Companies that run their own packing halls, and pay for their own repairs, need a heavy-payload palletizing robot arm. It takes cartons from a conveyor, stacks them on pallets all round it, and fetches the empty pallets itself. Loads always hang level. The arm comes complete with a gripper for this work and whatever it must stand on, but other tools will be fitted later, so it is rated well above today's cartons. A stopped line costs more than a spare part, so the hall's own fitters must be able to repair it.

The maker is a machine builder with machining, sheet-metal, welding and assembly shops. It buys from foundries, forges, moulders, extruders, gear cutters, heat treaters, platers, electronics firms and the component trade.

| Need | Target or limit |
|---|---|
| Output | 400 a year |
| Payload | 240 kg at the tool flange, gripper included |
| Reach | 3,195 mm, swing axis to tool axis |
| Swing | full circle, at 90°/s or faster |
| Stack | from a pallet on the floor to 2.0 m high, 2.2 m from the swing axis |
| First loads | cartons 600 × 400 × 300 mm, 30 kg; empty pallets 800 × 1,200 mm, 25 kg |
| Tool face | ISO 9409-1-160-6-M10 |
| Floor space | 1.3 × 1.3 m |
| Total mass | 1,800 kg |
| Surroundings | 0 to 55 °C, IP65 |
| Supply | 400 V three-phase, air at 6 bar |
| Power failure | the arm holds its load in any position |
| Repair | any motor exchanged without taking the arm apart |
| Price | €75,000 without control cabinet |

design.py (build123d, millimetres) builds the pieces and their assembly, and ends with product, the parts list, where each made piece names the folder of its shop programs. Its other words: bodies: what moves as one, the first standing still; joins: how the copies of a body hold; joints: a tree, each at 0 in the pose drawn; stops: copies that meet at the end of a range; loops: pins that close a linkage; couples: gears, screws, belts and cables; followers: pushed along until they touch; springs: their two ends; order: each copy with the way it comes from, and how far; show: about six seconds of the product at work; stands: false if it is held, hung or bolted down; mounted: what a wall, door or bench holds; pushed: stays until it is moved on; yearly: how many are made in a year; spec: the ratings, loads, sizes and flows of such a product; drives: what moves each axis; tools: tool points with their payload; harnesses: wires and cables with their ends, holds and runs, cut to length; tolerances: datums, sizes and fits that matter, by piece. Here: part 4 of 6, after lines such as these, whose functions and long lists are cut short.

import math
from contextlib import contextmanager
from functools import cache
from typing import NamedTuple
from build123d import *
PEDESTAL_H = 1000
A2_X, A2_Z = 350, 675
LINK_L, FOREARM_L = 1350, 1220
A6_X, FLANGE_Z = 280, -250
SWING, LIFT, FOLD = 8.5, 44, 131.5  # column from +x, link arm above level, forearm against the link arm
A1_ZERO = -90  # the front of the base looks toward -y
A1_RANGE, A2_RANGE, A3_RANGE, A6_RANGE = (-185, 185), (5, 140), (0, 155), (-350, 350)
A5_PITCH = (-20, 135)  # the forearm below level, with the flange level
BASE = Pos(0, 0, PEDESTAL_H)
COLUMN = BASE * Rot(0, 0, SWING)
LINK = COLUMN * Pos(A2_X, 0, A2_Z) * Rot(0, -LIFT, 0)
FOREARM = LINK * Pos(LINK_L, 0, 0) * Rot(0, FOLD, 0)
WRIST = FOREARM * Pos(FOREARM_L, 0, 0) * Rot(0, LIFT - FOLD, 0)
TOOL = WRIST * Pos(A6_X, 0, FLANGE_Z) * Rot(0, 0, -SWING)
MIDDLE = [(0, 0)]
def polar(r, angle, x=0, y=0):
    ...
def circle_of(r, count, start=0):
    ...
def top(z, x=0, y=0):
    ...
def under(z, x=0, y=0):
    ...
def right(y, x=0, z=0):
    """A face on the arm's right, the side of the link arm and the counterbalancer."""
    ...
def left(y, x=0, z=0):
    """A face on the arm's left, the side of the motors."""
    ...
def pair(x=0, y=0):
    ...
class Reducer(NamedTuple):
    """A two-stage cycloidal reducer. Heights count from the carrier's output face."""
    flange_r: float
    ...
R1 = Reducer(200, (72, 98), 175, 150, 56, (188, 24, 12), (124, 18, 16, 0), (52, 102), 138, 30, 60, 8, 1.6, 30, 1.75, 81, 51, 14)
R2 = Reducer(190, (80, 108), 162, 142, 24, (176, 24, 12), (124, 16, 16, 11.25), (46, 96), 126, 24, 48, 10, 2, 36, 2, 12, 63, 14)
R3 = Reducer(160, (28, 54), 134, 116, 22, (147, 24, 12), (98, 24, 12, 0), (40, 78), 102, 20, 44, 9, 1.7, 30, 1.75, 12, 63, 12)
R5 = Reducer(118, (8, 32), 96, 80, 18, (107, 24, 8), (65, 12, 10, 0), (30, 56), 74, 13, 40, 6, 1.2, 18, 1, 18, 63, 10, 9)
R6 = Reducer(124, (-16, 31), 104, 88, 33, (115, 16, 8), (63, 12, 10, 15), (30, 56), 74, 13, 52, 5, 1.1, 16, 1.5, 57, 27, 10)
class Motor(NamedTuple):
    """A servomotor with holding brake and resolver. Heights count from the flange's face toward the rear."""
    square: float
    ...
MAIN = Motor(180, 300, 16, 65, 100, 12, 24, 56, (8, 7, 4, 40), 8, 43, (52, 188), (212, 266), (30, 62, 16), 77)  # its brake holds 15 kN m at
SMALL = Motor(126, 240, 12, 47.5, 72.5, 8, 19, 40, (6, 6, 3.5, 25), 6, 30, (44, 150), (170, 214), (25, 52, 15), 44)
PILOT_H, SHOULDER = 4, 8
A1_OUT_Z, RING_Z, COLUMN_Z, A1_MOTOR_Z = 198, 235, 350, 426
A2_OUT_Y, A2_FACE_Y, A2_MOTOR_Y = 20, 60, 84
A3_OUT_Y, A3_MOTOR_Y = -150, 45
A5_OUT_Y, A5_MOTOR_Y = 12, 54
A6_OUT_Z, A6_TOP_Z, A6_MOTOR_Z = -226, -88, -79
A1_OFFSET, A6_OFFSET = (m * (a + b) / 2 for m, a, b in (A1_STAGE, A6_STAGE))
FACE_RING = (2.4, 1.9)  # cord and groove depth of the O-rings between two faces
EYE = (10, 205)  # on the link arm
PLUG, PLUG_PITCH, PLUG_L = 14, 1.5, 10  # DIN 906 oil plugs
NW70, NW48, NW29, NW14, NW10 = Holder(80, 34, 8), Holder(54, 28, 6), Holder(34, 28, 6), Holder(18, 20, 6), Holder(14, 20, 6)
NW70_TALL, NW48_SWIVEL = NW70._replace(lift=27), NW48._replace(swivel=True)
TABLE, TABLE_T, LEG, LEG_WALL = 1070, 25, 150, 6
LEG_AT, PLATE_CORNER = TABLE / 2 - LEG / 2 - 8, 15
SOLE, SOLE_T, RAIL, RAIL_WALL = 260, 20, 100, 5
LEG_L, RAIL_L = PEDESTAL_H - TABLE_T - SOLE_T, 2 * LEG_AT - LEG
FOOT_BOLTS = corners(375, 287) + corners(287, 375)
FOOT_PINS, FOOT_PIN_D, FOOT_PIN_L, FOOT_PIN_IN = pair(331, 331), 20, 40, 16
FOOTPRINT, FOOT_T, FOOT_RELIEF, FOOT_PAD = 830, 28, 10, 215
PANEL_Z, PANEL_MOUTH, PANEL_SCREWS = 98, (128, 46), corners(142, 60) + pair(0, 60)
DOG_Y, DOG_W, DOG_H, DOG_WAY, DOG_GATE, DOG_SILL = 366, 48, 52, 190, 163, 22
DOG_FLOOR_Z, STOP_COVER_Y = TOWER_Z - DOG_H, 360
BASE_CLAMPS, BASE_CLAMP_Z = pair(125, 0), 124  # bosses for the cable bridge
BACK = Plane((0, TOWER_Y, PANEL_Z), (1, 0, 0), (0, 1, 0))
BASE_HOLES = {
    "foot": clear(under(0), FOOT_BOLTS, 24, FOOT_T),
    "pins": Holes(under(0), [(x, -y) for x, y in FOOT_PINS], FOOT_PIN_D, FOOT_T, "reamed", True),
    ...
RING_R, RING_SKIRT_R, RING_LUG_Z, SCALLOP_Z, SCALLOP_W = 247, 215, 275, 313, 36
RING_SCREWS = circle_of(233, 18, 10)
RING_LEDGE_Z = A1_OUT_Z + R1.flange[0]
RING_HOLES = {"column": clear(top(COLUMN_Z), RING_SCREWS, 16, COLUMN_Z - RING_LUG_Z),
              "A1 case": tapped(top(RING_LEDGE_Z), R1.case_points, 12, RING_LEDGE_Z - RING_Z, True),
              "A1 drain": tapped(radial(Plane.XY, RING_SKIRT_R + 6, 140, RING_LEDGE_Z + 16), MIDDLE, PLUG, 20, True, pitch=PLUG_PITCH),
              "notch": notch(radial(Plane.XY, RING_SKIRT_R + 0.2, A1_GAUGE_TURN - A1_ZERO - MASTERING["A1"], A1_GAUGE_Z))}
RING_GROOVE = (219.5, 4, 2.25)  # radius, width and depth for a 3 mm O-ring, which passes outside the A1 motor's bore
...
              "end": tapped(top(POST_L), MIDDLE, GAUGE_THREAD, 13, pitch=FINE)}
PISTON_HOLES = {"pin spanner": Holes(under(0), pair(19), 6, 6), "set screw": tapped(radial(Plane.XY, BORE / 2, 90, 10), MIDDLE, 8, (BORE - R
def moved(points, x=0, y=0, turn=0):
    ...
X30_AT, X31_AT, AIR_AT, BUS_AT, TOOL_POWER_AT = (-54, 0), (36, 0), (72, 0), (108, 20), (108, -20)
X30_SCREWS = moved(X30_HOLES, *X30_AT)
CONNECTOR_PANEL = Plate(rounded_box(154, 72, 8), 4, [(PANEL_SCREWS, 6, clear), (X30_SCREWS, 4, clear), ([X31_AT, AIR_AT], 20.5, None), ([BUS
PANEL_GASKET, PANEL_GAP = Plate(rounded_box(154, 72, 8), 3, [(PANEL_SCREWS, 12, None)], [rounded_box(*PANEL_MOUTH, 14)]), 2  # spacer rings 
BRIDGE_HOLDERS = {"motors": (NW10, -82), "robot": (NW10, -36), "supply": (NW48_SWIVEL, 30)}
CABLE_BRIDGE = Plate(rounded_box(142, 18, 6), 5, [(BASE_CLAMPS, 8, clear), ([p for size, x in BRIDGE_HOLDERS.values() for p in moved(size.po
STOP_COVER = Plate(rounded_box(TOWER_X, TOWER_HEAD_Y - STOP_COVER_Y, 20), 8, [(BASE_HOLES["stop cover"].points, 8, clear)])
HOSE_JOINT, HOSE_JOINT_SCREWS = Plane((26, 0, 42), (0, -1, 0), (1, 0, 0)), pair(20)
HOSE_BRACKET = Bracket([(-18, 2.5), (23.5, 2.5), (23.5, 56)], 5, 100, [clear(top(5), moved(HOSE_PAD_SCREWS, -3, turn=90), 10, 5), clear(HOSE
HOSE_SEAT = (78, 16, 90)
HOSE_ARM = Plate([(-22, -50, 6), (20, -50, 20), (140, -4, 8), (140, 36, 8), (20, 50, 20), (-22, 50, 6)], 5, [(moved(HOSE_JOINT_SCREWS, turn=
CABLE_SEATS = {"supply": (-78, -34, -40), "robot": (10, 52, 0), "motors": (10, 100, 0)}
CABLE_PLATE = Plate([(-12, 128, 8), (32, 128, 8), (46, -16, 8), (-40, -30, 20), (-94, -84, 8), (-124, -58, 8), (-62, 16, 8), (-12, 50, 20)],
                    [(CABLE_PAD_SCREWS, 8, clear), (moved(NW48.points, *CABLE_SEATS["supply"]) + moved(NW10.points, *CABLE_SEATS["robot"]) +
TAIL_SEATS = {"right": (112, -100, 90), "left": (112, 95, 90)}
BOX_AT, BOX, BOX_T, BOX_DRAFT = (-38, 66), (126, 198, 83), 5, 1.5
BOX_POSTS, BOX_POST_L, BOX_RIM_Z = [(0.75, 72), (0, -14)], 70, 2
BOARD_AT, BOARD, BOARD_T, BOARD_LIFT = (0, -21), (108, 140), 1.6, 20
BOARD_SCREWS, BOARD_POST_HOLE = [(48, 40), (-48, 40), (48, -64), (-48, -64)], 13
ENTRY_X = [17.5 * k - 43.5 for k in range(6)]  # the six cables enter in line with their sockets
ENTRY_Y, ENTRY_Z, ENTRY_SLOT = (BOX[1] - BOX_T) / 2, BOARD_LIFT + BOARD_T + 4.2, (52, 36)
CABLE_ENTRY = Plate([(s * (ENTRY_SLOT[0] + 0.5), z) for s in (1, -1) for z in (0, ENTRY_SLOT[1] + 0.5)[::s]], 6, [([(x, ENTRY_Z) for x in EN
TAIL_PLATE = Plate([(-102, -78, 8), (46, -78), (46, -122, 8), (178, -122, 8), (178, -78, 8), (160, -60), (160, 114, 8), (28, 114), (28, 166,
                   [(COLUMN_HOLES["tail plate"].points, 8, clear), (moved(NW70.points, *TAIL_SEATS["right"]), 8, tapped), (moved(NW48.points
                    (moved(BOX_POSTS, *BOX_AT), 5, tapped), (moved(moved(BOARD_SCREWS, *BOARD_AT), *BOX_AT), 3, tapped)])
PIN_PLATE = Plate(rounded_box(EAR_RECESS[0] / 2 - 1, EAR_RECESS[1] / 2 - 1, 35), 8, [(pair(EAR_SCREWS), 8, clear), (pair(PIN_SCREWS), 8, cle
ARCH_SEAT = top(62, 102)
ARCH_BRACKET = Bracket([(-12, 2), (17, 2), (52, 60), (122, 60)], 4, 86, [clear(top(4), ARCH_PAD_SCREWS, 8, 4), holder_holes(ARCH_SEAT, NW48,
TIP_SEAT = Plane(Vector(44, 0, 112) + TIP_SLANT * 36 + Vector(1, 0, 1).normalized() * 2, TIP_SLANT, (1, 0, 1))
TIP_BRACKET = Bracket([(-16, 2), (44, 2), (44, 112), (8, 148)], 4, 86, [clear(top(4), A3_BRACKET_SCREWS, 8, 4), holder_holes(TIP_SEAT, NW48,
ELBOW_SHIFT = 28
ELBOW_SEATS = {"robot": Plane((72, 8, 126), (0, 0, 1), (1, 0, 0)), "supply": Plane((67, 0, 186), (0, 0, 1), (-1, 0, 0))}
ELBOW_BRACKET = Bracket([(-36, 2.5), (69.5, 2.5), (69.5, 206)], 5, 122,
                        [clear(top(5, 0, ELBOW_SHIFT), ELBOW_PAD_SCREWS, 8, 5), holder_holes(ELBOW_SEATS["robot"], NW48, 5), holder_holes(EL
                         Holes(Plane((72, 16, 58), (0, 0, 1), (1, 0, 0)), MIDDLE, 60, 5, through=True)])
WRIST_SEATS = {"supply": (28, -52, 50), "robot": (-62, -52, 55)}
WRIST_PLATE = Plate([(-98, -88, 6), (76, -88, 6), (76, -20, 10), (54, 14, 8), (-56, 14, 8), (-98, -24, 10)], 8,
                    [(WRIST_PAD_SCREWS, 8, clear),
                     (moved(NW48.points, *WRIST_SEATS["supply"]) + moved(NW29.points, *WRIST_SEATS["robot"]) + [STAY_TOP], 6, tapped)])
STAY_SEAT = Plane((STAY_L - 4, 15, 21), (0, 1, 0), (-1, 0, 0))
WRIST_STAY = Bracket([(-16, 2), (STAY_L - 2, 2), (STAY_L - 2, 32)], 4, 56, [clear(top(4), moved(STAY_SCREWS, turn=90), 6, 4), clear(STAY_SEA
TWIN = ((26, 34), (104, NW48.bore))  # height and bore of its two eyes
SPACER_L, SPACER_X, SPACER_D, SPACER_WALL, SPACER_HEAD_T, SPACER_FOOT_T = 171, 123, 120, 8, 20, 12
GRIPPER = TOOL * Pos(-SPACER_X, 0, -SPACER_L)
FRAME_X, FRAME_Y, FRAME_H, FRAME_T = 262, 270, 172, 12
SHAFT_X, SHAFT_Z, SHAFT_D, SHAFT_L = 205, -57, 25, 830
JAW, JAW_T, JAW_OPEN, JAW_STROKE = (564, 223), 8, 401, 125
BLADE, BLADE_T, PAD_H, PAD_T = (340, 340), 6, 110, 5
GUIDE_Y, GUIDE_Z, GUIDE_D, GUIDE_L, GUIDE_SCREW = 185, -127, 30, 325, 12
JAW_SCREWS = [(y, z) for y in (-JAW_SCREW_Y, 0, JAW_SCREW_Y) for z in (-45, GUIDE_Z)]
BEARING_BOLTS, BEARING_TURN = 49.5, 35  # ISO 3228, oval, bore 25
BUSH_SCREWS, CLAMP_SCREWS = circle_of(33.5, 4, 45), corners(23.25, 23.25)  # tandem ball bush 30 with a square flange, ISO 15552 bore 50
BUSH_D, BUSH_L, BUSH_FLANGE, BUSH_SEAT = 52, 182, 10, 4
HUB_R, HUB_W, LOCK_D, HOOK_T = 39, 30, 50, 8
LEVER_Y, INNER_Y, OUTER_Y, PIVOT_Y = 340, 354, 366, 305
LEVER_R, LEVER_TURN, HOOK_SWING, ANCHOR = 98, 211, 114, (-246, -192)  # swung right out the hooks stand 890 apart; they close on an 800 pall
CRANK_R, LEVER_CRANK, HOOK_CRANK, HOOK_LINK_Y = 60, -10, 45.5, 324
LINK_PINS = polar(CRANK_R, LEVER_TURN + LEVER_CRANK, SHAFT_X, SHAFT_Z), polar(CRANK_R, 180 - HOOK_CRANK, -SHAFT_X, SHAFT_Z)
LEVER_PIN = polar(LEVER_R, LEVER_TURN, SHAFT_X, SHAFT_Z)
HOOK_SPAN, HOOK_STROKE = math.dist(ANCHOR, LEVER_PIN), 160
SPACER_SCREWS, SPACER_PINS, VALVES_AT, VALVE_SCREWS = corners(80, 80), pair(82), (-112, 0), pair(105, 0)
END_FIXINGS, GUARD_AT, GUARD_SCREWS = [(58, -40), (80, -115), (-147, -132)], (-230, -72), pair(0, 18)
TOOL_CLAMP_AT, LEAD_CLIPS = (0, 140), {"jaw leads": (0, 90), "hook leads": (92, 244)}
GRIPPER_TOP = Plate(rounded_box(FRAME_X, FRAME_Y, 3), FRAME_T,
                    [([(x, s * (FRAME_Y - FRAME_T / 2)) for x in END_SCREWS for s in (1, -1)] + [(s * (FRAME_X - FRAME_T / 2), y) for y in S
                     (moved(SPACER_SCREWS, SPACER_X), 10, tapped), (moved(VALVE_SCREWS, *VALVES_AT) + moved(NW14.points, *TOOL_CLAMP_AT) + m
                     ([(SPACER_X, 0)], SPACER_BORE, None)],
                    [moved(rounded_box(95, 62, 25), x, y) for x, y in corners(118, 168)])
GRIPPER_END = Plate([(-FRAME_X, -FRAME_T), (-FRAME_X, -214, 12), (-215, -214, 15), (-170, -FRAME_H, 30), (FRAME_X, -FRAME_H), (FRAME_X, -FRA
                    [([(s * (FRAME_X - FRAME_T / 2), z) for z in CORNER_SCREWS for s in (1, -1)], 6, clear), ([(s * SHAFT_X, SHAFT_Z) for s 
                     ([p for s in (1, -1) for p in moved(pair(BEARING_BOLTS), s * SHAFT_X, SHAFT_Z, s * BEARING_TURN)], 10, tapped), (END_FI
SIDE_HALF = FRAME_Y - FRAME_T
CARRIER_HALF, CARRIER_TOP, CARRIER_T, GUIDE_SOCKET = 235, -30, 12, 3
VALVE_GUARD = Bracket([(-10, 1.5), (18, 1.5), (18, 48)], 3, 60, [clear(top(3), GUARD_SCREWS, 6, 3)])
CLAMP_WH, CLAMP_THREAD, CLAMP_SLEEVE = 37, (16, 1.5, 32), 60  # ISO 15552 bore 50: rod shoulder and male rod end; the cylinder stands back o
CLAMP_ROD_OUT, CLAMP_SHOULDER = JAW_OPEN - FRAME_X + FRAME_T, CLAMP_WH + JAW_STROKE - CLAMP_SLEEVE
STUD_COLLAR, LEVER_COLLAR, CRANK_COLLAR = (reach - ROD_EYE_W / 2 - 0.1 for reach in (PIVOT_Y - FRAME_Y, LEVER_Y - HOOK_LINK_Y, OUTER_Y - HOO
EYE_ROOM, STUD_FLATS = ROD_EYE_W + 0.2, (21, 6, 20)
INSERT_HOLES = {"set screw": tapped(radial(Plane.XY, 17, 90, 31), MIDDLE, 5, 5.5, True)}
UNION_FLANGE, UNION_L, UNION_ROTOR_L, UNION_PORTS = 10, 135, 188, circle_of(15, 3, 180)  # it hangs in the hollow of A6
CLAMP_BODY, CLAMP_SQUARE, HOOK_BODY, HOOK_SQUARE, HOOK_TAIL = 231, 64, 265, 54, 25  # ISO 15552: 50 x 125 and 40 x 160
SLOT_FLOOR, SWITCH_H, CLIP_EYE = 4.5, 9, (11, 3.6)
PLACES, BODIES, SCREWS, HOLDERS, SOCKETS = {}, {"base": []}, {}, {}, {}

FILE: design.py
ORDER, JOINS, JOINTS, COUPLES, LOOPS, DRIVES = [[]], [], [], [], [], []
UP, DOWN, FLIP = (0, 0, 1), (0, 0, -1), Rot(180, 0, 0)


def at(frame, x=0, y=0, z=0):
    return [round(v, 3) for v in (frame * Pos(x, y, z)).position]


def way(frame, x=0, y=0, z=0):
    return [round(v, 6) for v in ((frame * Pos(x, y, z)).position - frame.position).normalized()]


def on(frame, plane, z=0, turn=0):
    return frame * plane.location * Pos(0, 0, z) * Rot(0, 0, turn)


def place(name, body, *frames):
    """Notes copies of a piece on a body, and gives their names."""
    names = [f"{name}-{len(PLACES.setdefault(name, [])) + k + 1}" for k in range(len(frames))]
    PLACES[name] += frames
    BODIES.setdefault(body, []).extend(names)
    return names


def step(names, frame, side=UP, travel=60, **more):
    ORDER[-1].append({"put": names, "from": way(frame, *side), "travel": travel, **more} if ORDER[-1] else {"put": names})


def put(name, body, frames, side=UP, travel=60):
    """Copies of a piece, each brought in along one of its own axes."""
    frames = frames if isinstance(frames, list) else [frames]
    names = place(name, body, *frames)
    for copy, frame in zip(names, frames):
        step([copy], frame, side, travel)
    return names if len(names) > 1 else names[0]


@contextmanager
def bench(name, frame, side=UP, travel=200, **more):
    """What is built aside, and then fitted as one."""
    ORDER.append([])
    yield
    steps = ORDER.pop()
    first = not any("put" in s for s in ORDER[-1])
    ORDER[-1] += [{"group": name, "steps": steps}, {"put": ["@" + name]} if first else {"put": ["@" + name], "from": way(frame, *side), "travel": travel, **more}]


def screws(name, body, frame, points, d, length, z=0, travel=0):
    SCREWS[name] = d, length
    return put(name, body, [frame * Pos(x, y, z) for x, y in points], travel=travel or length + 2)


def joint(name, parent, frame, axis=UP, kind="hinge", moves=None, **more):
    JOINTS.append({"name": name, "type": kind, "on": parent, "moves": moves or name, "at": at(frame), "axis": way(frame, *axis), **more})


def holder(key, size, body, frame, plate=0, length=0):
    """A hose holder, bolted through a thin plate with lock nuts, or screwed into solid metal."""
    name = {NW70: "NW70", NW70_TALL: "NW70 tall", NW48: "NW48", NW48_SWIVEL: "NW48 swivel", NW29: "NW29", NW14: "NW14", NW10: "NW10"}[size]
    HOLDERS[key] = put(f"Hose holder {name}", body, frame, travel=8), frame * Pos(0, 0, size.height)
    if plate:
        screws(f"Holder bolt M{size.screw}", body, frame, size.points, size.screw, 25 if size.screw == 6 else 30, size.foot)
        put(f"Holder nut M{size.screw}", body, [frame * Pos(*p, -plate) * FLIP for p in size.points], travel=2 * size.screw - 1)
    else:
        screws(f"Holder screw M{size.screw}x{length}, thread lock", body, frame, size.points, size.screw, length, size.foot)


def oil_plugs(body, frame, holes):
    put("Oil plug", body, [frame * p for p in holes.places], travel=PLUG_L + 2)


# ---------------------------------------------------------------- the five axes
class Drive(NamedTuple):
    name: str
    reducer: Reducer
    carrier: Location  # the carrier's output face
    turned: float  # the case against the carrier
    bodies: tuple  # those of the carrier, the case and the motor
    motor: Motor
    seat: Location
    plugs_turned: float
    pinion: Pinion = None
    centre: tuple = ()  # the centre gear's bearing, and the height of the upper one

    @property
    def case(self):
        return self.carrier * Rot(0, 0, self.turned)

    @property
    def sun(self):
        return self.carrier * Rot(0, 0, self.reducer.stage * self.turned % 360)

    @property
    def motor_at(self):
        return (self.case.inverse() * self.seat).position

    @property
    def reach(self):
        return round(abs(self.motor_at.Z - sum(self.reducer.gears) / 2), 2)

    @property
    def ratio(self):
        spur_stage = self.pinion.stage[2] / self.pinion.stage[1] if self.pinion else 1
        return (-self.reducer.stage + (self.bodies[2] == self.bodies[1])) * spur_stage

    @property
    def sockets(self):
        """Power and brake on the brake housing, the resolver on the cover."""
        m, shift = self.motor, self.motor.square / 8 + 1
        return [on(self.seat, right(-m.square / 2, x, z), turn=self.plugs_turned) for x, z in ((-shift, sum(m.steps) / 2), (shift, (m.steps[1] + m.length) / 2 - 3))]


A1 = Drive("A1", R1, on(BASE, top(A1_OUT_Z)), SWING, ("base", "column", "column"), MAIN, on(COLUMN, top(A1_MOTOR_Z, -A1_OFFSET), turn=-90), -90, A1_PINION, (A1_BEARING, GEAR_ROOM_Z - A1_OUT_Z))
A2 = Drive("A2", R2, on(COLUMN, right(A2_OUT_Y, A2_X, A2_Z)), LIFT, ("column", "link arm", "column"), MAIN, on(COLUMN, left(A2_MOTOR_Y, A2_X, A2_Z), turn=180), 0)
A3 = Drive("A3", R3, on(LINK, left(A3_OUT_Y, LINK_L)), FOLD, ("link arm", "forearm", "forearm"), MAIN, on(FOREARM, left(A3_MOTOR_Y), turn=90), -90)
A5 = Drive("A5", R5, on(WRIST, right(A5_OUT_Y)), LIFT - FOLD, ("wrist", "forearm", "wrist"), SMALL, on(WRIST, left(A5_MOTOR_Y)), 0)
A6 = Drive("A6", R6, on(TOOL, top(FLANGE_T)), SWING, ("tool", "wrist", "wrist"), SMALL, on(WRIST, top(A6_MOTOR_Z, A6_X, A6_OFFSET), turn=-90), -45, A6_PINION, (A6_BEARING, A6_ROOF_Z - A6_OUT_Z))

joint("A1", "base", BASE * Pos(0, 0, RING_LEDGE_Z), moves="column", range=[a + A1_ZERO - SWING for a in A1_RANGE])
joint("A2", "column", A2.carrier * Pos(0, 0, R2.discs[0]), moves="link arm", range=[a - LIFT for a in A2_RANGE])
# A1, A2, A3 and A5 have buffered stops past their ranges
joint("A3", "link arm", A3.carrier * Pos(0, 0, R3.discs[0]), moves="forearm", range=[a - FOLD for a in A3_RANGE])
joint("A5", "forearm", A5.carrier * Pos(0, 0, R5.discs[0]), DOWN, moves="wrist", range=[FOLD - LIFT - a for a in A5_PITCH[::-1]])
joint("A6", "wrist", A6.carrier * Pos(0, 0, R6.discs[0]), DOWN, moves="tool", range=list(A6_RANGE))


# Torque runs from rotor to crankshafts, discs and the pins of the case. The couples name this chain from the axis backward, and those of the
# wrist name the carrier that guides the discs; where a motor rides on the case, its ratio includes the case's own turn
def fit_reducer(a, side, travel=140):
    r, n, (inner, outer, _) = a.reducer, a.name, a.bodies
    crank, (z0, z1) = r.pins * a.turned % 360, r.discs
    names = place(f"{n} reducer case", outer, a.case) + place(f"{n} reducer carrier", inner, a.carrier)
    names += place(f"{n} main bearing", outer, a.case * Pos(0, 0, z0 - r.bearing_w), a.case * Pos(0, 0, z1))
    names += place(f"{n} output seal", outer, a.case * Pos(0, 0, SKIRT)) + place(f"{n} case O-ring", outer, a.case * Pos(0, 0, o_ring_z(r)))
    for k, p in enumerate(circle_of(r.crank_r, 3), 1):
        names += place(f"{n} crankshaft", f"{n} crank {k}", a.carrier * Pos(*p) * Rot(0, 0, crank))
        joint(f"{n} crank {k}", inner, a.carrier * Pos(*p, z1 + 5))
        COUPLES.append({"follows": f"{n} crank {k}", "drive": f"{n} disc 1", "ratio": -1, "between": [names[-1], f"{n} cycloid disc-1"], "unit": True})
    for k, (angle, z, side_up) in enumerate(((90, (3 * z0 + z1) / 4, Rot()), (270, (z0 + 3 * z1) / 4, FLIP)), 1):
        centre = a.carrier * Pos(*polar(r.throw, crank + angle), z)
        names += place(f"{n} cycloid disc", f"{n} disc {k}", centre * side_up)
        joint(f"{n} disc {k}", f"{n} crank 1", centre * Pos(r.crank_r, 0, 0), range=sorted(-r.pins * end for j in JOINTS if j["name"] == n for end in j["range"]))
        COUPLES.insert(0, {"follows": f"{n} disc {k}", "drive": n, "ratio": -r.pins, "unit": True,
                           "between": [names[-1], f"{n} reducer {'carrier' if a.motor == SMALL else 'case'}-1"]})
    if r in CARRIER_RING:
        names += place(f"{n} carrier O-ring", inner, a.carrier * Pos(0, 0, FACE_RING[1] / 2))
    if a.centre:
        names += place(f"{n} centre gear", f"{n} centre gear", a.sun) + place(f"{n} carrier bearing", inner, a.carrier * Pos(0, 0, r.length - a.centre[0][2]))
        joint(f"{n} centre gear", inner, a.carrier * Pos(0, 0, r.length - 5))
        COUPLES.append({"follows": f"{n} centre gear", "drive": f"{n} crank 1", "ratio": -r.planet / r.sun, "between": [f"{n} centre gear-1", f"{n} crankshaft-1"]})
    step(names, a.carrier, side, travel)


def case_screws(a, length, from_output=True):
    r = a.reducer
    face = on(a.case, under(r.flange[0] + r.sunk) if from_output else top(r.flange[1]))
    screws(f"{a.name} case screw" + ", thread sealant" * (not from_output), a.bodies[1], face, r.case_points, r.case_screws[2], length)


def carrier_screws(a, frame, holes, length, washer=0):
    face = on(frame, holes.plane)
    if washer:
        put(f"{a.name} carrier washer", a.bodies[0], [face * Pos(*p) for p in holes.points], travel=20)
    screws(f"{a.name} carrier screw" + ", thread lock" * bool(washer), a.bodies[0], face, holes.points, a.reducer.carrier_screws[2], length, washer)


def fit_motor(a, speed, rated, peak, travel=200):
    """Rated: the motor's standstill torque x ratio x 0.85 (A1: 0.8). Peak: the reducer's limit."""
    m, r, n, body = a.motor, a.reducer, a.name, a.bodies[2]
    size, rotor = "Main" if m == MAIN else "Wrist", f"{a.name} rotor"
    if a.pinion:
        (_, small, large), side = a.pinion.stage, math.degrees(math.atan2(a.motor_at.Y, a.motor_at.X))
        shaft = a.case * Pos(a.motor_at) * Rot(0, 0, (side + 180 + 180 / small - ((r.stage - 1) * a.turned - side) * large / small) % 360)
    else:
        shaft = a.sun * Pos(0, 0, a.motor_at.Z) * (FLIP if a.motor_at.Z < 0 else Rot())
    with bench(f"{n} motor", a.seat, travel=travel):
        parts = place(f"{size} motor stator", body, a.seat) + place(f"{size} motor rotor", rotor, shaft) + place(f"{size} motor housing", body, a.seat)
        parts += place(f"{size} motor bearing", body, a.seat * Pos(0, 0, 4), a.seat * Pos(0, 0, rear_bearing_z(m))) + place(f"{size} motor brake", body, a.seat)
        parts += place(f"{size} motor resolver", body, a.seat * Pos(0, 0, m.steps[1])) + place(f"{size} motor socket", body, *a.sockets)
        step(parts, a.seat)
        SOCKETS[n] = parts[-2:]
        put(f"{size} motor O-ring", body, a.seat * Pos(0, 0, FACE_RING[1] / 2), DOWN)
        put(f"{size} motor key", rotor, on(shaft, key_plane(m)), travel=10)
        if a.pinion:
            gear = put(f"{n} pinion", rotor, shaft * Pos(0, 0, -SHOULDER) * FLIP)
            end = shaft * Pos(0, 0, -SHOULDER - a.pinion.bore_l) * FLIP
            put(f"{n} pinion washer", rotor, end, travel=25)
            screws(f"{n} pinion screw, thread lock", rotor, end, MIDDLE, m.end_screw, 2 * m.end_screw + 4, END_WASHER_T)
        else:
            gear = put(f"{n} input gear", rotor, shaft, DOWN)
            put("Input gear set screw, thread lock", rotor, shaft * set_screw_hole(m).places[0], travel=12)
    screws(f"{size} motor screw", body, a.seat, m.points, m.screw, 35 if m == MAIN else 25, m.plate, m.length + 30)
    joint(rotor, body, a.carrier * Pos((a.carrier.inverse() * a.seat * Pos(0, 0, 10)).position))
    if body == a.bodies[0]:
        COUPLES.append({"follows": rotor, "drive": f"{n} crank 1", "ratio": -r.planet / r.sun, "between": [gear, f"{n} crankshaft-1"]})
    elif a.pinion:
        COUPLES.append({"follows": rotor, "drive": f"{n} centre gear", "ratio": a.ratio / r.stage, "between": [gear, f"{n} centre gear-1"]})
    else:
        COUPLES.append({"follows": rotor, "drive": f"{n} crank 1", "ratio": -a.ratio / r.pins, "between": [gear, f"{n} crankshaft-1"]})
    DRIVES.append({"joint": n, "by": parts[:2], "rated": rated, "peak": peak, "speed": speed, "brake": True})


# ---------------------------------------------------------------- pedestal
table = put("Pedestal top", "base", Pos(0, 0, PEDESTAL_H - TABLE_T))
QUARTERS = [Rot(0, 0, 90 * k) for k in range(4)]
RAIL_Z = 76
legs = put("Pedestal leg", "base", [q * Pos(LEG_AT, LEG_AT, SOLE_T) for q in QUARTERS], DOWN)
rails = put("Pedestal rail", "base", [on(q, right(RAIL_L / 2, LEG_AT, RAIL_Z)) for q in QUARTERS], (1, 0, 0), 140)
soles = put("Pedestal sole", "base", [q * Pos(LEG_AT, LEG_AT, 0) for q in QUARTERS], DOWN)
JOINS += [[leg, other, "weld"] for k, leg in enumerate(legs) for other in (table, soles[k], rails[k], rails[(k + 1) % 4])]
JOINS += [[pin, table, "press"] for pin in [put(name, "base", BASE * Pos(*p, -FOOT_PIN_IN) * Rot(0, 0, 45)) for name, p in zip(("Foot dowel", "Foot diamond pin"), FOOT_PINS)]]

# ---------------------------------------------------------------- base, A1 and column
PANEL = on(BASE, BACK, PANEL_GAP + CONNECTOR_PANEL.t)
BRIDGE, EARTH = on(BASE, BASE_HOLES["bridge"].plane), on(BASE, BASE_HOLES["earth"].plane)

with bench("carousel", BASE, travel=80):
    put("Rotating column", "column", COLUMN)
    put("A1 tube seal", "column", COLUMN * Pos(0, 0, GEAR_ROOM_Z + A1_SEAL_DEPTH) * FLIP, travel=80)
    put("A1 centre bearing", "column", COLUMN * Pos(0, 0, GEAR_ROOM_Z), DOWN)
    with bench("A1 gear unit", BASE, DOWN):
        put("A1 ring", "column", COLUMN)
        put("A1 ring O-ring", "column", COLUMN * Pos(0, 0, COLUMN_Z - RING_GROOVE[2] / 2))
        fit_reducer(A1, UP)
        case_screws(A1, 50, False)
        put("A1 cable tube", "base", A1.carrier, DOWN, 240)
        oil_plugs("base", A1.carrier, sump_holes(R1)[0])
    screws("Ring screw", "column", on(COLUMN, under(RING_LUG_Z)), RING_SCREWS, 16, 100)
    put("Base", "base", BASE, DOWN, 120)
    carrier_screws(A1, BASE, BASE_HOLES["A1 carrier"], 65)
    with bench("cable bridge", BRIDGE, travel=140):
        put("Cable bridge", "base", BRIDGE)
        for key, (size, x) in BRIDGE_HOLDERS.items():
            holder(f"base {key}", size, "base", BRIDGE * Pos(x, 0, CABLE_BRIDGE.t) * Rot(0, 0, 90), CABLE_BRIDGE.t)
    screws("Bracket screw, thread lock", "base", BRIDGE, BASE_CLAMPS, 8, 16, CABLE_BRIDGE.t)
JOINS += [["A1 cable tube-1", "A1 reducer carrier-1", "press"], ["A1 tube seal-1", "Rotating column-1", "press"], ["A1 centre bearing-1", "Rotating column-1", "press"]]
put("Foot washer", "base", [BASE * Pos(x, y, FOOT_T) for x, y in FOOT_BOLTS], travel=10)
put("Foot bolt", "base", [BASE * Pos(x, y, FOOT_T + 4) for x, y in FOOT_BOLTS], travel=62)

put("Panel gasket", "base", on(BASE, BACK))
put("Panel spacer", "base", [on(BASE, BACK) * Pos(*p) for p in PANEL_SCREWS], travel=10)

DOG_SEAT, TOWER_TOP = BASE * Pos(0, DOG_Y, DOG_FLOOR_Z), on(BASE, BASE_HOLES["stop cover"].plane)
for wall in (BASE_HOLES[f"crush tube {k}"] for k in (1, 2)):
    foot = on(BASE, wall.plane, -wall.depth) * FLIP
    with bench(f"crush tube {len(PLACES.get('Crush tube', [])) + 1}", BASE, travel=60):
        JOINS.append([put("Crush tube", "base", foot), put("A1 buffer", "base", foot * Pos(0, 0, CRUSH_L), travel=10), "press"])
    screws("Stop screw, thread lock", "base", on(BASE, wall.plane), MIDDLE, 8, 25)
step(place("Stop dog", "stop dog", DOG_SEAT * Pos(DOG_AT, 0, 0)), BASE, path=[[-DOG_AT, 0, 0], [0, 0, 60]])
put("Stop cover", "base", TOWER_TOP, (0, 1, 0), 110)
screws("Stop screw, thread lock", "base", TOWER_TOP, BASE_HOLES["stop cover"].points, 8, 25, STOP_COVER.t)
joint("stop dog", "base", DOG_SEAT * Pos(DOG_AT, 0, DOG_SILL / 2), (1, 0, 0), "slide", range=[-DOG_TRAVEL - DOG_AT, DOG_TRAVEL - DOG_AT])
oil_plugs("column", COLUMN, COLUMN_HOLES["A1 oil"])
oil_plugs("column", COLUMN, RING_HOLES["A1 drain"])
fit_motor(A1, 105, 5200, 12000, 420)

# ---------------------------------------------------------------- link arm
ARCH, TIP = on(LINK, ARCH_PAD), on(LINK, right(A3_OUT_Y, LINK_L), turn=180)
A2_FACE = on(COLUMN, COLUMN_A2_SEAT.plane)
put("A2 flange", "column", A2_FACE, travel=260)
screws("A2 flange screw", "column", A2_FACE, A2_FLANGE_SCREWS, 12, 50, A2_FLANGE_T)
with bench("link arm", A2.carrier):
    put("Link arm", "link arm", LINK)
    fit_reducer(A2, DOWN)
    case_screws(A2, 50)
    with bench("arch holder", ARCH, (-1, 0, 0), 260):
        put("Arch bracket", "link arm", ARCH)
        holder("arch", NW48, "link arm", on(ARCH, ARCH_SEAT), ARCH_BRACKET.t)
    screws("Bracket screw, thread lock", "link arm", ARCH, ARCH_PAD_SCREWS, 8, 16, ARCH_BRACKET.t)
    put("A2 buffer", "link arm", on(LINK, left(LUG_Y[1], *LUG)))
    screws("Buffer screw", "link arm", on(LINK, LINK_HOLES["buffer"].plane), MIDDLE, 16, 45)
    put("A3 buffer", "link arm", on(LINK, A3_BUFFER_SEAT))
    oil_plugs("link arm", LINK, LINK_HOLES["A2 oil"])
carrier_screws(A2, A2_FACE, A2_FLANGE_HOLES["A2 carrier"], 90)
fit_motor(A2, 101, 6800, 16000, 400)

# ---------------------------------------------------------------- forearm
with bench("forearm", A3.carrier, travel=60):
    put("Forearm", "forearm", FOREARM)
    fit_reducer(A3, DOWN)
    case_screws(A3, 50)
    fit_reducer(A5, DOWN)
    case_screws(A5, 35)
    for k in ("A3 oil", "A3 drain", "A5 oil", "A5 drain"):
        oil_plugs("forearm", FOREARM, FOREARM_HOLES[k])
carrier_screws(A3, LINK, LINK_HOLES["A3 carrier"], 55)
fit_motor(A3, 107, 6300, 12000)
put("Tip bracket", "link arm", TIP, travel=200)
screws("Bracket screw, thread lock", "link arm", TIP, A3_BRACKET_SCREWS, 8, 16, TIP_BRACKET.t, 200)
holder("tip", NW48, "link arm", on(TIP, TIP_SEAT), TIP_BRACKET.t)

# ---------------------------------------------------------------- wrist
A5_WASHER = (10.5, 18, 2.5)
with bench("wrist", A5.seat, travel=160):
    put("Swing frame", "wrist", WRIST)
    put("A6 tube seal", "wrist", WRIST * Pos(A6_X, 0, A6_ROOF_Z + A6_BEARING[2] + A6_SEAL[2] + 1) * FLIP, travel=110)
    put("A6 centre bearing", "wrist", WRIST * Pos(A6_X, 0, A6_ROOF_Z), DOWN, 100)
    fit_reducer(A6, DOWN)
    case_screws(A6, 65)
    put("A6 cable tube", "tool", A6.carrier, DOWN, 160)
    put("Tool flange", "tool", TOOL, DOWN)
    carrier_screws(A6, TOOL, FLANGE_HOLES["A6 carrier"], 30)
    oil_plugs("wrist", WRIST, SWING_HOLES["A6 oil"])
    oil_plugs("wrist", A6.case, sump_holes(R6)[0])
    put("A5 buffer", "wrist", on(WRIST, SWING_HOLES["A5 buffer"].plane))
JOINS += [["A6 cable tube-1", "A6 reducer carrier-1", "press"], ["A6 tube seal-1", "Swing frame-1", "press"], ["A6 centre bearing-1", "Swing frame-1", "press"]]
carrier_screws(A5, WRIST, SWING_HOLES["A5 carrier"], 45, A5_WASHER[2])
fit_motor(A5, 173, 1425, 3200)
fit_motor(A6, 242, 1000, 2200, 100)

for body, frame, holes in (("base", BASE, BASE_HOLES), ("column", COLUMN, COLUMN_HOLES), ("forearm", FOREARM, FOREARM_HOLES), ("wrist", WRIST, SWING_HOLES)):
    for seat in (frame * h.places[0] for k, h in holes.items() if k.startswith("cartridge")):
        put("Mastering cartridge", body, seat, travel=16)
        put("Cartridge cap", body, seat * Pos(0, 0, 12), travel=20)

# ---------------------------------------------------------------- counterbalancer
REAR_EYE, ROD_EYE = on(BALANCER, right(0)), on(BALANCER, right(0, SPAN), turn=180)
TAIL_FACE, EAR_FACE = on(COLUMN, TAIL_SEAT.plane), on(LINK, right(EAR_FLOOR_Y, *EYE), turn=EAR_TURN)
ROD_AT = SPAN - EYE_NECK - ROD_L


def along_balancer(length):
    return on(BALANCER, Plane((length, 0, 0), (0, 0, 1), (1, 0, 0)))


def fit_eye(frame, body, pin_body):
    eye, half = put("Pivot eye", body, frame), PIVOT_BEARING[2] / 2
    rings = place("Pivot bearing outer ring", body, frame * Pos(0, 0, -half)) + place("Pivot bearing inner ring", pin_body, frame * Pos(0, 0, -half))
    step(rings, frame)
    JOINS.append([put("Pivot circlip", body, frame * Pos(0, 0, half), travel=20), eye, "snap"])


def lock_thread(body, frame, holes, depth):
    """A set screw whose tip bears on a thread at this depth."""
    put("Balancer set screw, thread lock", body, on(frame, holes["set screw"].plane, 10 - depth), travel=20)


def fit_port(name, thread, port):
    """A fitting on its bonded seal."""
    put(f"Bonded seal M{thread}", "balancer", port, travel=20)
    put(name, "balancer", port * Pos(0, 0, BONDED_T), travel=35)
    return port * Pos(0, 0, BONDED_T)


JOINS.append([put("Tail pin", "column", TAIL_FACE, travel=80), "Rotating column-1", "press"])
with bench("counterbalancer", REAR_EYE, travel=260, turn={"at": at(REAR_EYE), "axis": way(REAR_EYE, *UP), "angle": 20}):
    fit_eye(REAR_EYE, "balancer", "column")
    put("Cylinder bottom", "balancer", along_balancer(EYE_NECK))
    lock_thread("balancer", REAR_EYE, EYE_HOLES, (EYE_W - ROD_THREAD) / 2)
    put("Lock ring", "balancer", along_balancer(BARREL_AT - LOCK_RING_T))
    put("Cylinder barrel", "balancer", along_balancer(BARREL_AT))
    put("Breather", "balancer", on(along_balancer(BARREL_AT), BARREL_HOLES["breather"].plane), travel=10)
    with bench("piston rod", along_balancer(0), travel=220):
        fit_eye(ROD_EYE, "balancer rod", "link arm")
        put("Piston rod", "balancer rod", along_balancer(ROD_AT), DOWN)
        lock_thread("balancer rod", ROD_EYE, EYE_HOLES, (EYE_W - ROD_THREAD) / 2)
        put("Bellows", "balancer rod", along_balancer(HEAD_AT + HEAD_L), DOWN, 420)
        with bench("cylinder head", along_balancer(0), DOWN, 280):
            put("Cylinder head", "balancer", along_balancer(HEAD_AT))
            for name in ROD_GROOVES:
                put(name, "balancer", along_balancer(HEAD_AT))
            put("Barrel O-ring", "balancer", along_balancer(HEAD_AT + HEAD_GRIP + FACE_RING[1] / 2), DOWN)
        put("Piston O-ring", "balancer rod", along_balancer(ROD_AT - RELIEF / 2), DOWN)
        put("Piston", "balancer rod", along_balancer(ROD_AT - PISTON_L), DOWN)
        lock_thread("balancer rod", along_balancer(ROD_AT - PISTON_L), PISTON_HOLES, (BORE - ROD_THREAD) / 2)
        for name in PISTON_GROOVES:
            put(name, "balancer rod", along_balancer(ROD_AT - PISTON_L), DOWN if "band" in name else UP, 20)
    lock_thread("balancer", along_balancer(HEAD_AT), HEAD_HOLES, HEAD_R - HEAD_THREAD / 2)
    posts = [on(along_balancer(HEAD_AT), port, turn=180) for port in HEAD_PORTS]
    for k, post in enumerate(posts, 1):
        with bench(f"post {k}", post, travel=35):
            put("Accumulator post", "balancer", post)
            put("Post nut", "balancer", post, DOWN, 40)
            put("Post O-ring", "balancer", post * Pos(0, 0, POST_GROOVE[1] + POST_GROOVE[2] / 2), DOWN, 25)
        fit_port("Accumulator", GAS_THREAD, on(post, POST_HOLES["accumulator"].plane))
    fit_port("Pressure gauge", GAUGE_THREAD, on(posts[0], POST_HOLES["gauge"].plane, turn=-110))
    fit_port("Port plug", GAUGE_THREAD, on(posts[1], POST_HOLES["gauge"].plane))
    fit_port("Burst disc", GAUGE_THREAD, on(posts[1], POST_HOLES["end"].plane))
    for cap, port in (("Bleed cap", on(posts[0], POST_HOLES["end"].plane)), ("Valve cap", on(along_balancer(HEAD_AT), HEAD_HOLES["valve"].plane))):
        put(cap, "balancer", fit_port("Test coupling", GAUGE_THREAD, port) * Pos(0, 0, 14))
    put("Eye spacer", "link arm", [ROD_EYE * side * Pos(0, 0, PIVOT_BEARING[2] / 2) for side in (Rot(), FLIP)])
CAP_FACE = TAIL_FACE * Pos(0, 0, TAIL_COLLAR + PIVOT_BEARING[2])
put("Pivot cap", "column", CAP_FACE)
put("Cap washer", "column", [CAP_FACE * Pos(*p, CAP_T) for p in CAP_SCREWS])
screws("Pivot cap screw", "column", CAP_FACE, CAP_SCREWS, 10, 35, CAP_T + 2)
put("Eye pin", "link arm", EAR_FACE, travel=220)
put("Pin plate", "link arm", EAR_FACE, travel=100)
screws("Pin plate screw, thread lock", "link arm", EAR_FACE, pair(EAR_SCREWS) + pair(PIN_SCREWS), 8, 20, PIN_PLATE.t)
joint("balancer", "column", REAR_EYE, range=[-32, 2])
joint("balancer rod", "balancer", along_balancer(ROD_AT), kind="slide", range=[-107, 153])
LOOPS.append({"between": ["balancer rod", "link arm"], "at": at(ROD_EYE), "axis": way(ROD_EYE, *UP)})

# ---------------------------------------------------------------- brackets, hose holders and resolver box
HOSE = on(COLUMN, HOSE_PAD, turn=90) * Pos(3, 0, 0)
ARM = on(HOSE, HOSE_JOINT, turn=-90)
with bench("hose bracket", HOSE, travel=60):
    put("Hose bracket", "column", HOSE)
    put("Hose arm", "column", ARM)
    screws("Hose arm bolt", "column", on(HOSE, HOSE_JOINT, -HOSE_BRACKET.t) * FLIP, HOSE_JOINT_SCREWS, 8, 25)
    put("Holder nut M8", "column", [on(HOSE, HOSE_JOINT, HOSE_ARM.t) * Pos(*p) for p in HOSE_JOINT_SCREWS], travel=20)
    holder("column", NW70_TALL, "column", ARM * Pos(*HOSE_SEAT[:2], HOSE_ARM.t) * Rot(0, 0, HOSE_SEAT[2]), HOSE_ARM.t)
put("Cap washer", "column", [on(COLUMN, HOSE_PAD, HOSE_BRACKET.t) * Pos(*p) for p in HOSE_PAD_SCREWS], travel=10)
screws("Hose bracket screw, thread lock", "column", on(COLUMN, HOSE_PAD), HOSE_PAD_SCREWS, 10, 20, HOSE_BRACKET.t + 2)
for key in ("flank", "tail top"):
    screws("Flank screw, thread lock", "column", on(COLUMN, COLUMN_HOLES[key].plane), COLUMN_HOLES[key].points, 5, 8)

SIDE = on(COLUMN, CABLE_PAD)
with bench("cable plate", SIDE, travel=60):
    put("Cable plate", "column", SIDE)
    for key, size in (("motors", NW10), ("robot", NW10), ("supply", NW48)):
        holder(f"side {key}", size, "column", SIDE * Pos(*CABLE_SEATS[key][:2], CABLE_PLATE.t) * Rot(0, 0, CABLE_SEATS[key][2]), CABLE_PLATE.t)
screws("Bracket screw, thread lock", "column", SIDE, CABLE_PAD_SCREWS, 8, 16, CABLE_PLATE.t)

UNDER_TAIL = on(COLUMN, TAIL_PAD, TAIL_PLATE.t)
BOX_FOOT = UNDER_TAIL * Pos(*BOX_AT)
BOARD_SEAT = BOX_FOOT * Pos(*BOARD_AT, BOARD_LIFT)
tail_plate = put("Tail plate", "column", on(COLUMN, TAIL_PAD), travel=30)
screws("Plate screw, thread lock", "column", UNDER_TAIL, COLUMN_HOLES["tail plate"].points, 8, 20)
for key, size, length in (("right", NW70, 20), ("left", NW48, 18)):
    holder(f"tail {key}", size, "column", UNDER_TAIL * Pos(*TAIL_SEATS[key][:2]) * Rot(0, 0, TAIL_SEATS[key][2]), length=length)
JOINS += [[put("Cable entry", "column", on(BOX_FOOT, right(ENTRY_Y + CABLE_ENTRY.t / 2)), (0, 1, 0), 20), tail_plate, "glue"],
          [put("Box gasket", "column", BOX_FOOT, travel=45), tail_plate, "glue"]]
put("Board spacer", "column", [BOARD_SEAT * Pos(*p, -BOARD_LIFT) for p in BOARD_SCREWS], travel=10)
put("Resolver board", "column", BOARD_SEAT, travel=20)
screws("Board screw, thread lock", "column", BOARD_SEAT, BOARD_SCREWS, 3, 8, BOARD_T)
put("Box post", "column", [BOX_FOOT * Pos(*p) for p in BOX_POSTS], travel=30)
HOLDERS.update({f"entry {k}": ("Cable entry-1", BOX_FOOT * Pos(x, ENTRY_Y, ENTRY_Z) * Rot(0, 0, 90)) for k, x in enumerate(ENTRY_X, 1)})

OUTLET_FACE = on(COLUMN, COLUMN_HOLES["outlet"].plane)
HOLDERS["outlet"] = put("Conduit flange", "column", OUTLET_FACE), OUTLET_FACE * Pos(0, 0, 17) * Rot(0, -90, 0)
screws("Conduit flange screw, thread lock", "column", OUTLET_FACE, OUTLET_SCREWS, 8, 20, 8)
for k, (x, y) in enumerate(LINK_PADS, 1):
    holder(f"link {k}", NW70, "link arm", on(LINK, right(y, x)), length=25)

ELBOW = on(FOREARM, ELBOW_PAD, turn=180) * Pos(0, -ELBOW_SHIFT, 0)
with bench("elbow bracket", ELBOW, travel=20):
    put("Elbow bracket", "forearm", ELBOW)
    for key, size in (("robot", NW48), ("supply", NW70)):
        holder(f"elbow {key}", size, "forearm", on(ELBOW, ELBOW_SEATS[key]), ELBOW_BRACKET.t)
screws("Bracket screw, thread lock", "forearm", on(FOREARM, ELBOW_PAD), ELBOW_PAD_SCREWS, 8, 16, ELBOW_BRACKET.t)
for k, pad in enumerate(FOREARM_PADS, 1):
    twin = put("Twin hose holder", "forearm", on(FOREARM, pad))
    screws("Twin holder screw, thread lock", "forearm", on(FOREARM, pad), TWIN_SCREWS, 8, 20, 8)
    HOLDERS.update({f"forearm {key} {k}": (twin, on(FOREARM, pad, height)) for key, (height, _) in zip(("robot", "supply"), TWIN)})
screws("Pad screw, thread lock", "forearm", on(FOREARM, SPARE_PAD), SPARE_PAD_SCREWS, 8, 10)
put("Wrist plate", "wrist", on(WRIST, WRIST_PAD))
screws("Plate screw, thread lock", "wrist", on(WRIST, WRIST_PAD), WRIST_PAD_SCREWS, 8, 20, WRIST_PLATE.t)
for key, size in (("robot", NW29), ("supply", NW48)):
    holder(f"wrist {key}", size, "wrist", on(WRIST, WRIST_PAD, WRIST_PLATE.t) * Pos(*WRIST_SEATS[key][:2]) * Rot(0, 0, WRIST_SEATS[key][2]), length=18)
STAY = on(WRIST, STAY_PAD, turn=90)
put("Wrist stay", "wrist", STAY, travel=40)
screws("Screw M6x12, thread lock", "wrist", on(WRIST, STAY_PAD), STAY_SCREWS, 6, 12, WRIST_STAY.t)
screws("Screw M6x12, thread lock", "wrist", on(STAY, STAY_SEAT), MIDDLE, 6, 12)
UNION = on(WRIST, UNION_SEAT.plane)
UNION_ROTOR = UNION * Rot(0, 0, -SWING)
step(place("Rotary union housing", "wrist", UNION) + place("Rotary union rotor", "tool", UNION_ROTOR), UNION, travel=200)
screws("Union screw, thread lock", "wrist", UNION, UNION_SCREWS, 6, 20, UNION_FLANGE)

# the cable sets are laid now, with the base open at its back and through the pedestal's hand hole; then base and box are shut
BEFORE_WIRING = ORDER[0][-1]["put"][0]
LINK_EARTH, EARTH_STUD = on(LINK, LINK_HOLES["earth"].plane), BASE * BASE_HOLES["earth stud"].places[0]
for body, face in (("base", EARTH), ("link arm", LINK_EARTH)):
    put("Earth lock washer", body, face, travel=10)
    screws("Earth screw", body, face, MIDDLE, 8, 16, LOCK_WASHER[2])
put("Earth stud", "base", EARTH_STUD, travel=20)  # for the second earth lead from the cabinet
put("Earth washer", "base", [EARTH_STUD * Pos(0, 0, 8 + k * EARTH_WASHER[2]) for k in (0, 1)], travel=30)
put("Holder nut M8", "base", EARTH_STUD * Pos(0, 0, 8 + 2 * EARTH_WASHER[2]), travel=30)
with bench("connector panel", PANEL, travel=90):
    put("Connector panel", "base", on(BASE, BACK, PANEL_GAP))
    put("Motor connector X30", "base", PANEL * Pos(*X30_AT))
    put("X30 rear hood", "base", PANEL * Pos(*X30_AT, -CONNECTOR_PANEL.t), DOWN)
    screws("Connector screw", "base", PANEL, X30_SCREWS, 4, 16, 4)
    for name, thread, p in (("Data connector X31", "M20", X31_AT), ("Air bulkhead", "M20", AIR_AT), ("Bus connector", "M16", BUS_AT), ("Power connector", "M16", TOOL_POWER_AT)):
        put(name, "base", PANEL * Pos(*p), DOWN)
        put(f"Bulkhead nut {thread}", "base", PANEL * Pos(*p))
screws("Panel screw, thread lock", "base", PANEL, PANEL_SCREWS, 6, 16)
put("Resolver box", "column", BOX_FOOT, travel=75)
put("Bonded seal M5", "column", [BOX_FOOT * Pos(*p, BOX[2]) for p in BOX_POSTS], travel=10)
screws("Box screw", "column", BOX_FOOT, BOX_POSTS, 5, 20, BOX[2] + BONDED_T)

# ---------------------------------------------------------------- gripper
with bench("tool spacer", TOOL, DOWN, 40):
    spacer = [put("Spacer head", "tool", TOOL), put("Spacer tube", "tool", TOOL * Pos(0, 0, SPACER_FOOT_T - SPACER_L), DOWN), put("Spacer foot", "tool", TOOL * Pos(0, 0, -SPACER_L), DOWN)]
    JOINS += [[*spacer[:2], "weld"], [*spacer[1:], "weld"], [put("Tool dowel", "tool", TOOL * Pos(FLANGE_PCD_R, 0, -15)), spacer[0], "press"]]
screws("Tool screw", "tool", on(TOOL, under(-SPACER_HEAD_T)), TOOL_SCREWS, 10, 35)

FRONT, REAR = (on(GRIPPER * q, Plane((FRAME_X - FRAME_T, 0, 0), (0, 1, 0), (1, 0, 0))) for q in QUARTERS[::2])
ENDS = [on(GRIPPER * q, right(0)) for q in QUARTERS[::2]]
CLAMP, VALVES = FRONT * Pos(0, GUIDE_Z, 0), GRIPPER * Pos(*VALVES_AT)
CLAMP_BARREL = CLAMP * Pos(0, 0, -CLAMP_SLEEVE) * Rot(0, 0, 90)
HOOK_CYLINDERS = [on(end, Plane((*ANCHOR, PIVOT_Y), DOWN, (LEVER_PIN[0] - ANCHOR[0], LEVER_PIN[1] - ANCHOR[1], 0))) for end in ENDS]
HOOK_LINK = on(ENDS[1], Plane((*LINK_PINS[0], HOOK_LINK_Y), DOWN, Vector(LINK_PINS[1]) - Vector(LINK_PINS[0])))
LINK_STUDS = [ENDS[1] * Pos(*p, y) * FLIP for p, y in zip(LINK_PINS, (LEVER_Y, OUTER_Y))]
# each switch is slid along its slot to the piston's place, and clamped there; a piston that runs past the second one has missed its load
SWITCHES = {"jaw leads": {name: on(CLAMP_BARREL, right(SLOT_FLOOR - CLAMP_SQUARE / 2, 8, z), turn=90) for name, z in (("jaw open", -53), ("carton held", -106))},
            "hook leads": {name: on(HOOK_CYLINDERS[1], left(HOOK_SQUARE / 2 - SLOT_FLOOR, 8, z), turn=90) for name, z in (("hooks stowed", 78), ("pallet held", 223))}}


def clip_eye(stud, body, frame, collar):
    JOINS.append([put("Stud clip", body, frame * Pos(0, 0, collar + EYE_ROOM), (-1, 0, 0), 20), stud, "snap"])


def fit_switches(key, body, barrel):
    JOINS.extend([switch, barrel, "clamp"] for switch in put("Cylinder switch", body, [*SWITCHES[key].values()], travel=240))

def fit_jaw(body, face):
    blade = put("Jaw blade", body, face)
    put("Jaw plate", body, face * Pos(0, 0, BLADE_T))
    put("Jaw screw, thread lock", body, [face * Pos(*p, BLADE_T + JAW_T) for p in JAW_SCREWS], travel=27)
    JOINS.append([put("Jaw pad", body, face * Pos(0, 0, -PAD_T), DOWN, 20), blade, "glue"])


with bench("gripper", GRIPPER, DOWN, 100):
    put("Gripper top", "tool", GRIPPER * Pos(0, 0, -FRAME_T))
    with bench("jaw slide", GRIPPER, DOWN):
        put("Gripper front", "tool", FRONT)
        put("Cylinder sleeve", "tool", [CLAMP_BARREL * Pos(*p) for p in CLAMP_SCREWS], DOWN, 10)
        cylinder = place("Clamp cylinder", "tool", CLAMP_BARREL) + place("Clamp piston", "jaw", CLAMP_BARREL)
        step(cylinder, CLAMP, DOWN, 200)
        fit_switches("jaw leads", "tool", cylinder[0])
        screws("Clamp cylinder screw", "tool", CLAMP, CLAMP_SCREWS, 8, 90, FRAME_T)
        put("Rod coupling", "jaw", CLAMP * Pos(0, 0, CLAMP_SHOULDER))
        guides = [CLAMP * Pos(*p) for p in pair(GUIDE_Y)]
        for guide in guides:
            put("Linear bush", "tool", guide * FLIP, travel=10)
            screws("Bush screw", "tool", guide * FLIP, BUSH_SCREWS, 6, 16, BUSH_SEAT)
        put("Guide rod", "jaw", [g * Pos(0, 0, CLAMP_ROD_OUT - CARRIER_T + GUIDE_SOCKET - GUIDE_L) for g in guides], travel=210)
        put("Jaw carrier", "jaw", FRONT * Pos(0, 0, CLAMP_ROD_OUT - CARRIER_T))
        put("Guide screw, thread lock", "jaw", [g * Pos(0, 0, CLAMP_ROD_OUT) for g in guides], travel=32)
        fit_jaw("jaw", FRONT * Pos(0, 0, CLAMP_ROD_OUT))
    put("Gripper back", "tool", REAR)
    fit_jaw("tool", REAR * Pos(0, 0, FRAME_T))
    put("Gripper end", "tool", [end * Pos(0, 0, SIDE_HALF) for end in ENDS])
    screws("Frame screw", "tool", GRIPPER, GRIPPER_TOP.holes[0][0], 6, 25)
    collars = []
    for k, end in enumerate(ENDS):
        screws("Frame screw", "tool", end, GRIPPER_END.holes[0][0], 6, 25, FRAME_Y)
        screws("Screw M6x12, thread lock", "tool", end, END_FIXINGS, 6, 12, FRAME_Y)
        for s, body in ((1, f"hooks {k + 1}"), (-1, f"hooks {2 - k}")):
            seat = end * Pos(s * SHAFT_X, SHAFT_Z, FRAME_Y) * Rot(0, 0, s * BEARING_TURN)
            unit = place("Flange bearing", "tool", seat) + place("Flange bearing insert", body, seat)
            step(unit, seat)
            screws("Flange bearing screw", "tool", seat, pair(BEARING_BOLTS), 10, 20, 10)
            collars.append((body, on(seat, INSERT_HOLES["set screw"].plane, 0.5)))
    for k, (end, barrel) in enumerate(zip(ENDS, HOOK_CYLINDERS), 1):
        axle, body = end * Pos(SHAFT_X, SHAFT_Z, 0), f"hooks {k}"
        studs = [end * Pos(*ANCHOR, FRAME_Y), end * Pos(*LEVER_PIN, LEVER_Y) * FLIP]
        anchor = put("Pivot stud", "tool", studs[0])  # both studs go in with thread lock
        with bench(f"hook shaft {k}", axle, travel=SHAFT_L):
            JOINS.append([put("Hook shaft", body, axle), put("Hook lever", body, axle * Pos(0, 0, LEVER_Y) * Rot(0, 0, LEVER_TURN), travel=100), "weld"])
            if end is ENDS[1]:
                JOINS.append([put("Lever stud", body, LINK_STUDS[0], travel=10), f"Hook lever-{k}", "weld"])
            pin = put("Pivot stud", body, studs[1])
            unit = place("Hook cylinder", f"hook cylinder {k}", barrel) + place("Hook piston", f"hook piston {k}", barrel)
            step(unit, studs[1], travel=30)
            clip_eye(pin, body, studs[1], STUD_COLLAR)
            if end is ENDS[1]:
                fit_switches("hook leads", f"hook cylinder {k}", unit[0])
                put("Hook link", "hook link", HOOK_LINK, (1, 0, 0), 30)
                clip_eye("Lever stud-1", body, LINK_STUDS[0] * Rot(0, 0, 90), LEVER_COLLAR)
        clip_eye(anchor, "tool", studs[0], STUD_COLLAR)
        joint(body, "tool", axle * Pos(0, 0, FRAME_Y + 15), range=[0, HOOK_SWING])
        joint(f"hook cylinder {k}", "tool", barrel, (1, 0, 0), range=[-9, 9])
        joint(f"hook piston {k}", f"hook cylinder {k}", barrel * Pos(0, 0, HOOK_BODY / 2), kind="slide", range=[0, HOOK_STROKE])
        LOOPS.append({"between": [f"hook piston {k}", body], "at": at(end, *LEVER_PIN, PIVOT_Y), "axis": way(end, *UP)})
    for body, seat in collars:
        put("Bearing set screw", body, seat, travel=10)
    for k, names, x, y in ((2, ("Inner hook", "Plain hook"), -SHAFT_X, INNER_Y), (1, ("Outer hook", "Crank hook"), SHAFT_X, OUTER_Y)):
        for name, (side, z, out) in zip(names, ((Rot(), y, UP), (FLIP, -y - HOOK_T, DOWN))):
            axle, body = ENDS[0] * Pos(x, SHAFT_Z, 0), f"hooks {k}"
            with bench(f"{name.lower()} {len(PLACES.get(name, [])) + 1}", axle, out, 80):
                hub = axle * side * Pos(0, 0, y + HOOK_T)
                welded = [put(name, body, axle * Pos(0, 0, z)), put("Hook hub", body, hub)]
                if name == "Crank hook":
                    JOINS.append([put("Crank stud", body, LINK_STUDS[1], travel=10), welded[0], "weld"])
            lock = put("Locking assembly", body, hub * Pos(0, 0, 10))
            JOINS += [[*welded, "weld"], [lock, welded[1], "clamp"], [lock, f"Hook shaft-{k}", "clamp"]]
    clip_eye("Crank stud-1", "hooks 1", LINK_STUDS[1], CRANK_COLLAR)
    joint("hook link", "hooks 2", HOOK_LINK, (1, 0, 0), range=[0, HOOK_SWING])
    LOOPS.append({"between": ["hook link", "hooks 1"], "at": at(ENDS[1], *LINK_PINS[1], HOOK_LINK_Y), "axis": way(ENDS[1], *UP)})
    DRIVES.append({"joint": "hook piston 1", "by": ["Hook cylinder-1", "Hook piston-1"], "rated": 630, "peak": 750, "speed": 300})
    for (key, p), side in zip(LEAD_CLIPS.items(), (Pos(0, 0, -FRAME_T) * FLIP, Rot(0, 0, 90))):
        seat = GRIPPER * Pos(*p) * side
        HOLDERS[key] = put("Cable clip", "tool", seat, travel=10), seat * Pos(0, *CLIP_EYE)
        screws("Screw M6x12, thread lock", "tool", seat, MIDDLE, 6, 12, 2)
    put("Valve terminal", "tool", VALVES)
    screws("Valve terminal screw", "tool", VALVES, VALVE_SCREWS, 6, 20, 8)
    guard = GRIPPER * Pos(*GUARD_AT) * Rot(0, 0, 180)
    put("Valve guard", "tool", guard)
    screws("Screw M6x12, thread lock", "tool", guard, GUARD_SCREWS, 6, 12, VALVE_GUARD.t)
    JOINS += [[pin, "Gripper top-1", "press"] for pin in put("Tool dowel", "tool", [GRIPPER * Pos(*p, -FRAME_T) for p in moved(SPACER_PINS, SPACER_X)])]
    holder("gripper", NW14, "tool", GRIPPER * Pos(*TOOL_CLAMP_AT), length=20)
screws("Spacer screw, thread lock", "tool", TOOL, SPACER_SCREWS, 10, 25, SPACER_FOOT_T - SPACER_L)
put("Grommet", "tool", GRIPPER * Pos(SPACER_X, 0, -FRAME_T), DOWN, 35)
joint("jaw", "tool", CLAMP, DOWN, "slide", range=[0, JAW_STROKE])
DRIVES.append({"joint": "jaw", "by": cylinder, "rated": 990, "peak": 1180, "speed": 300})
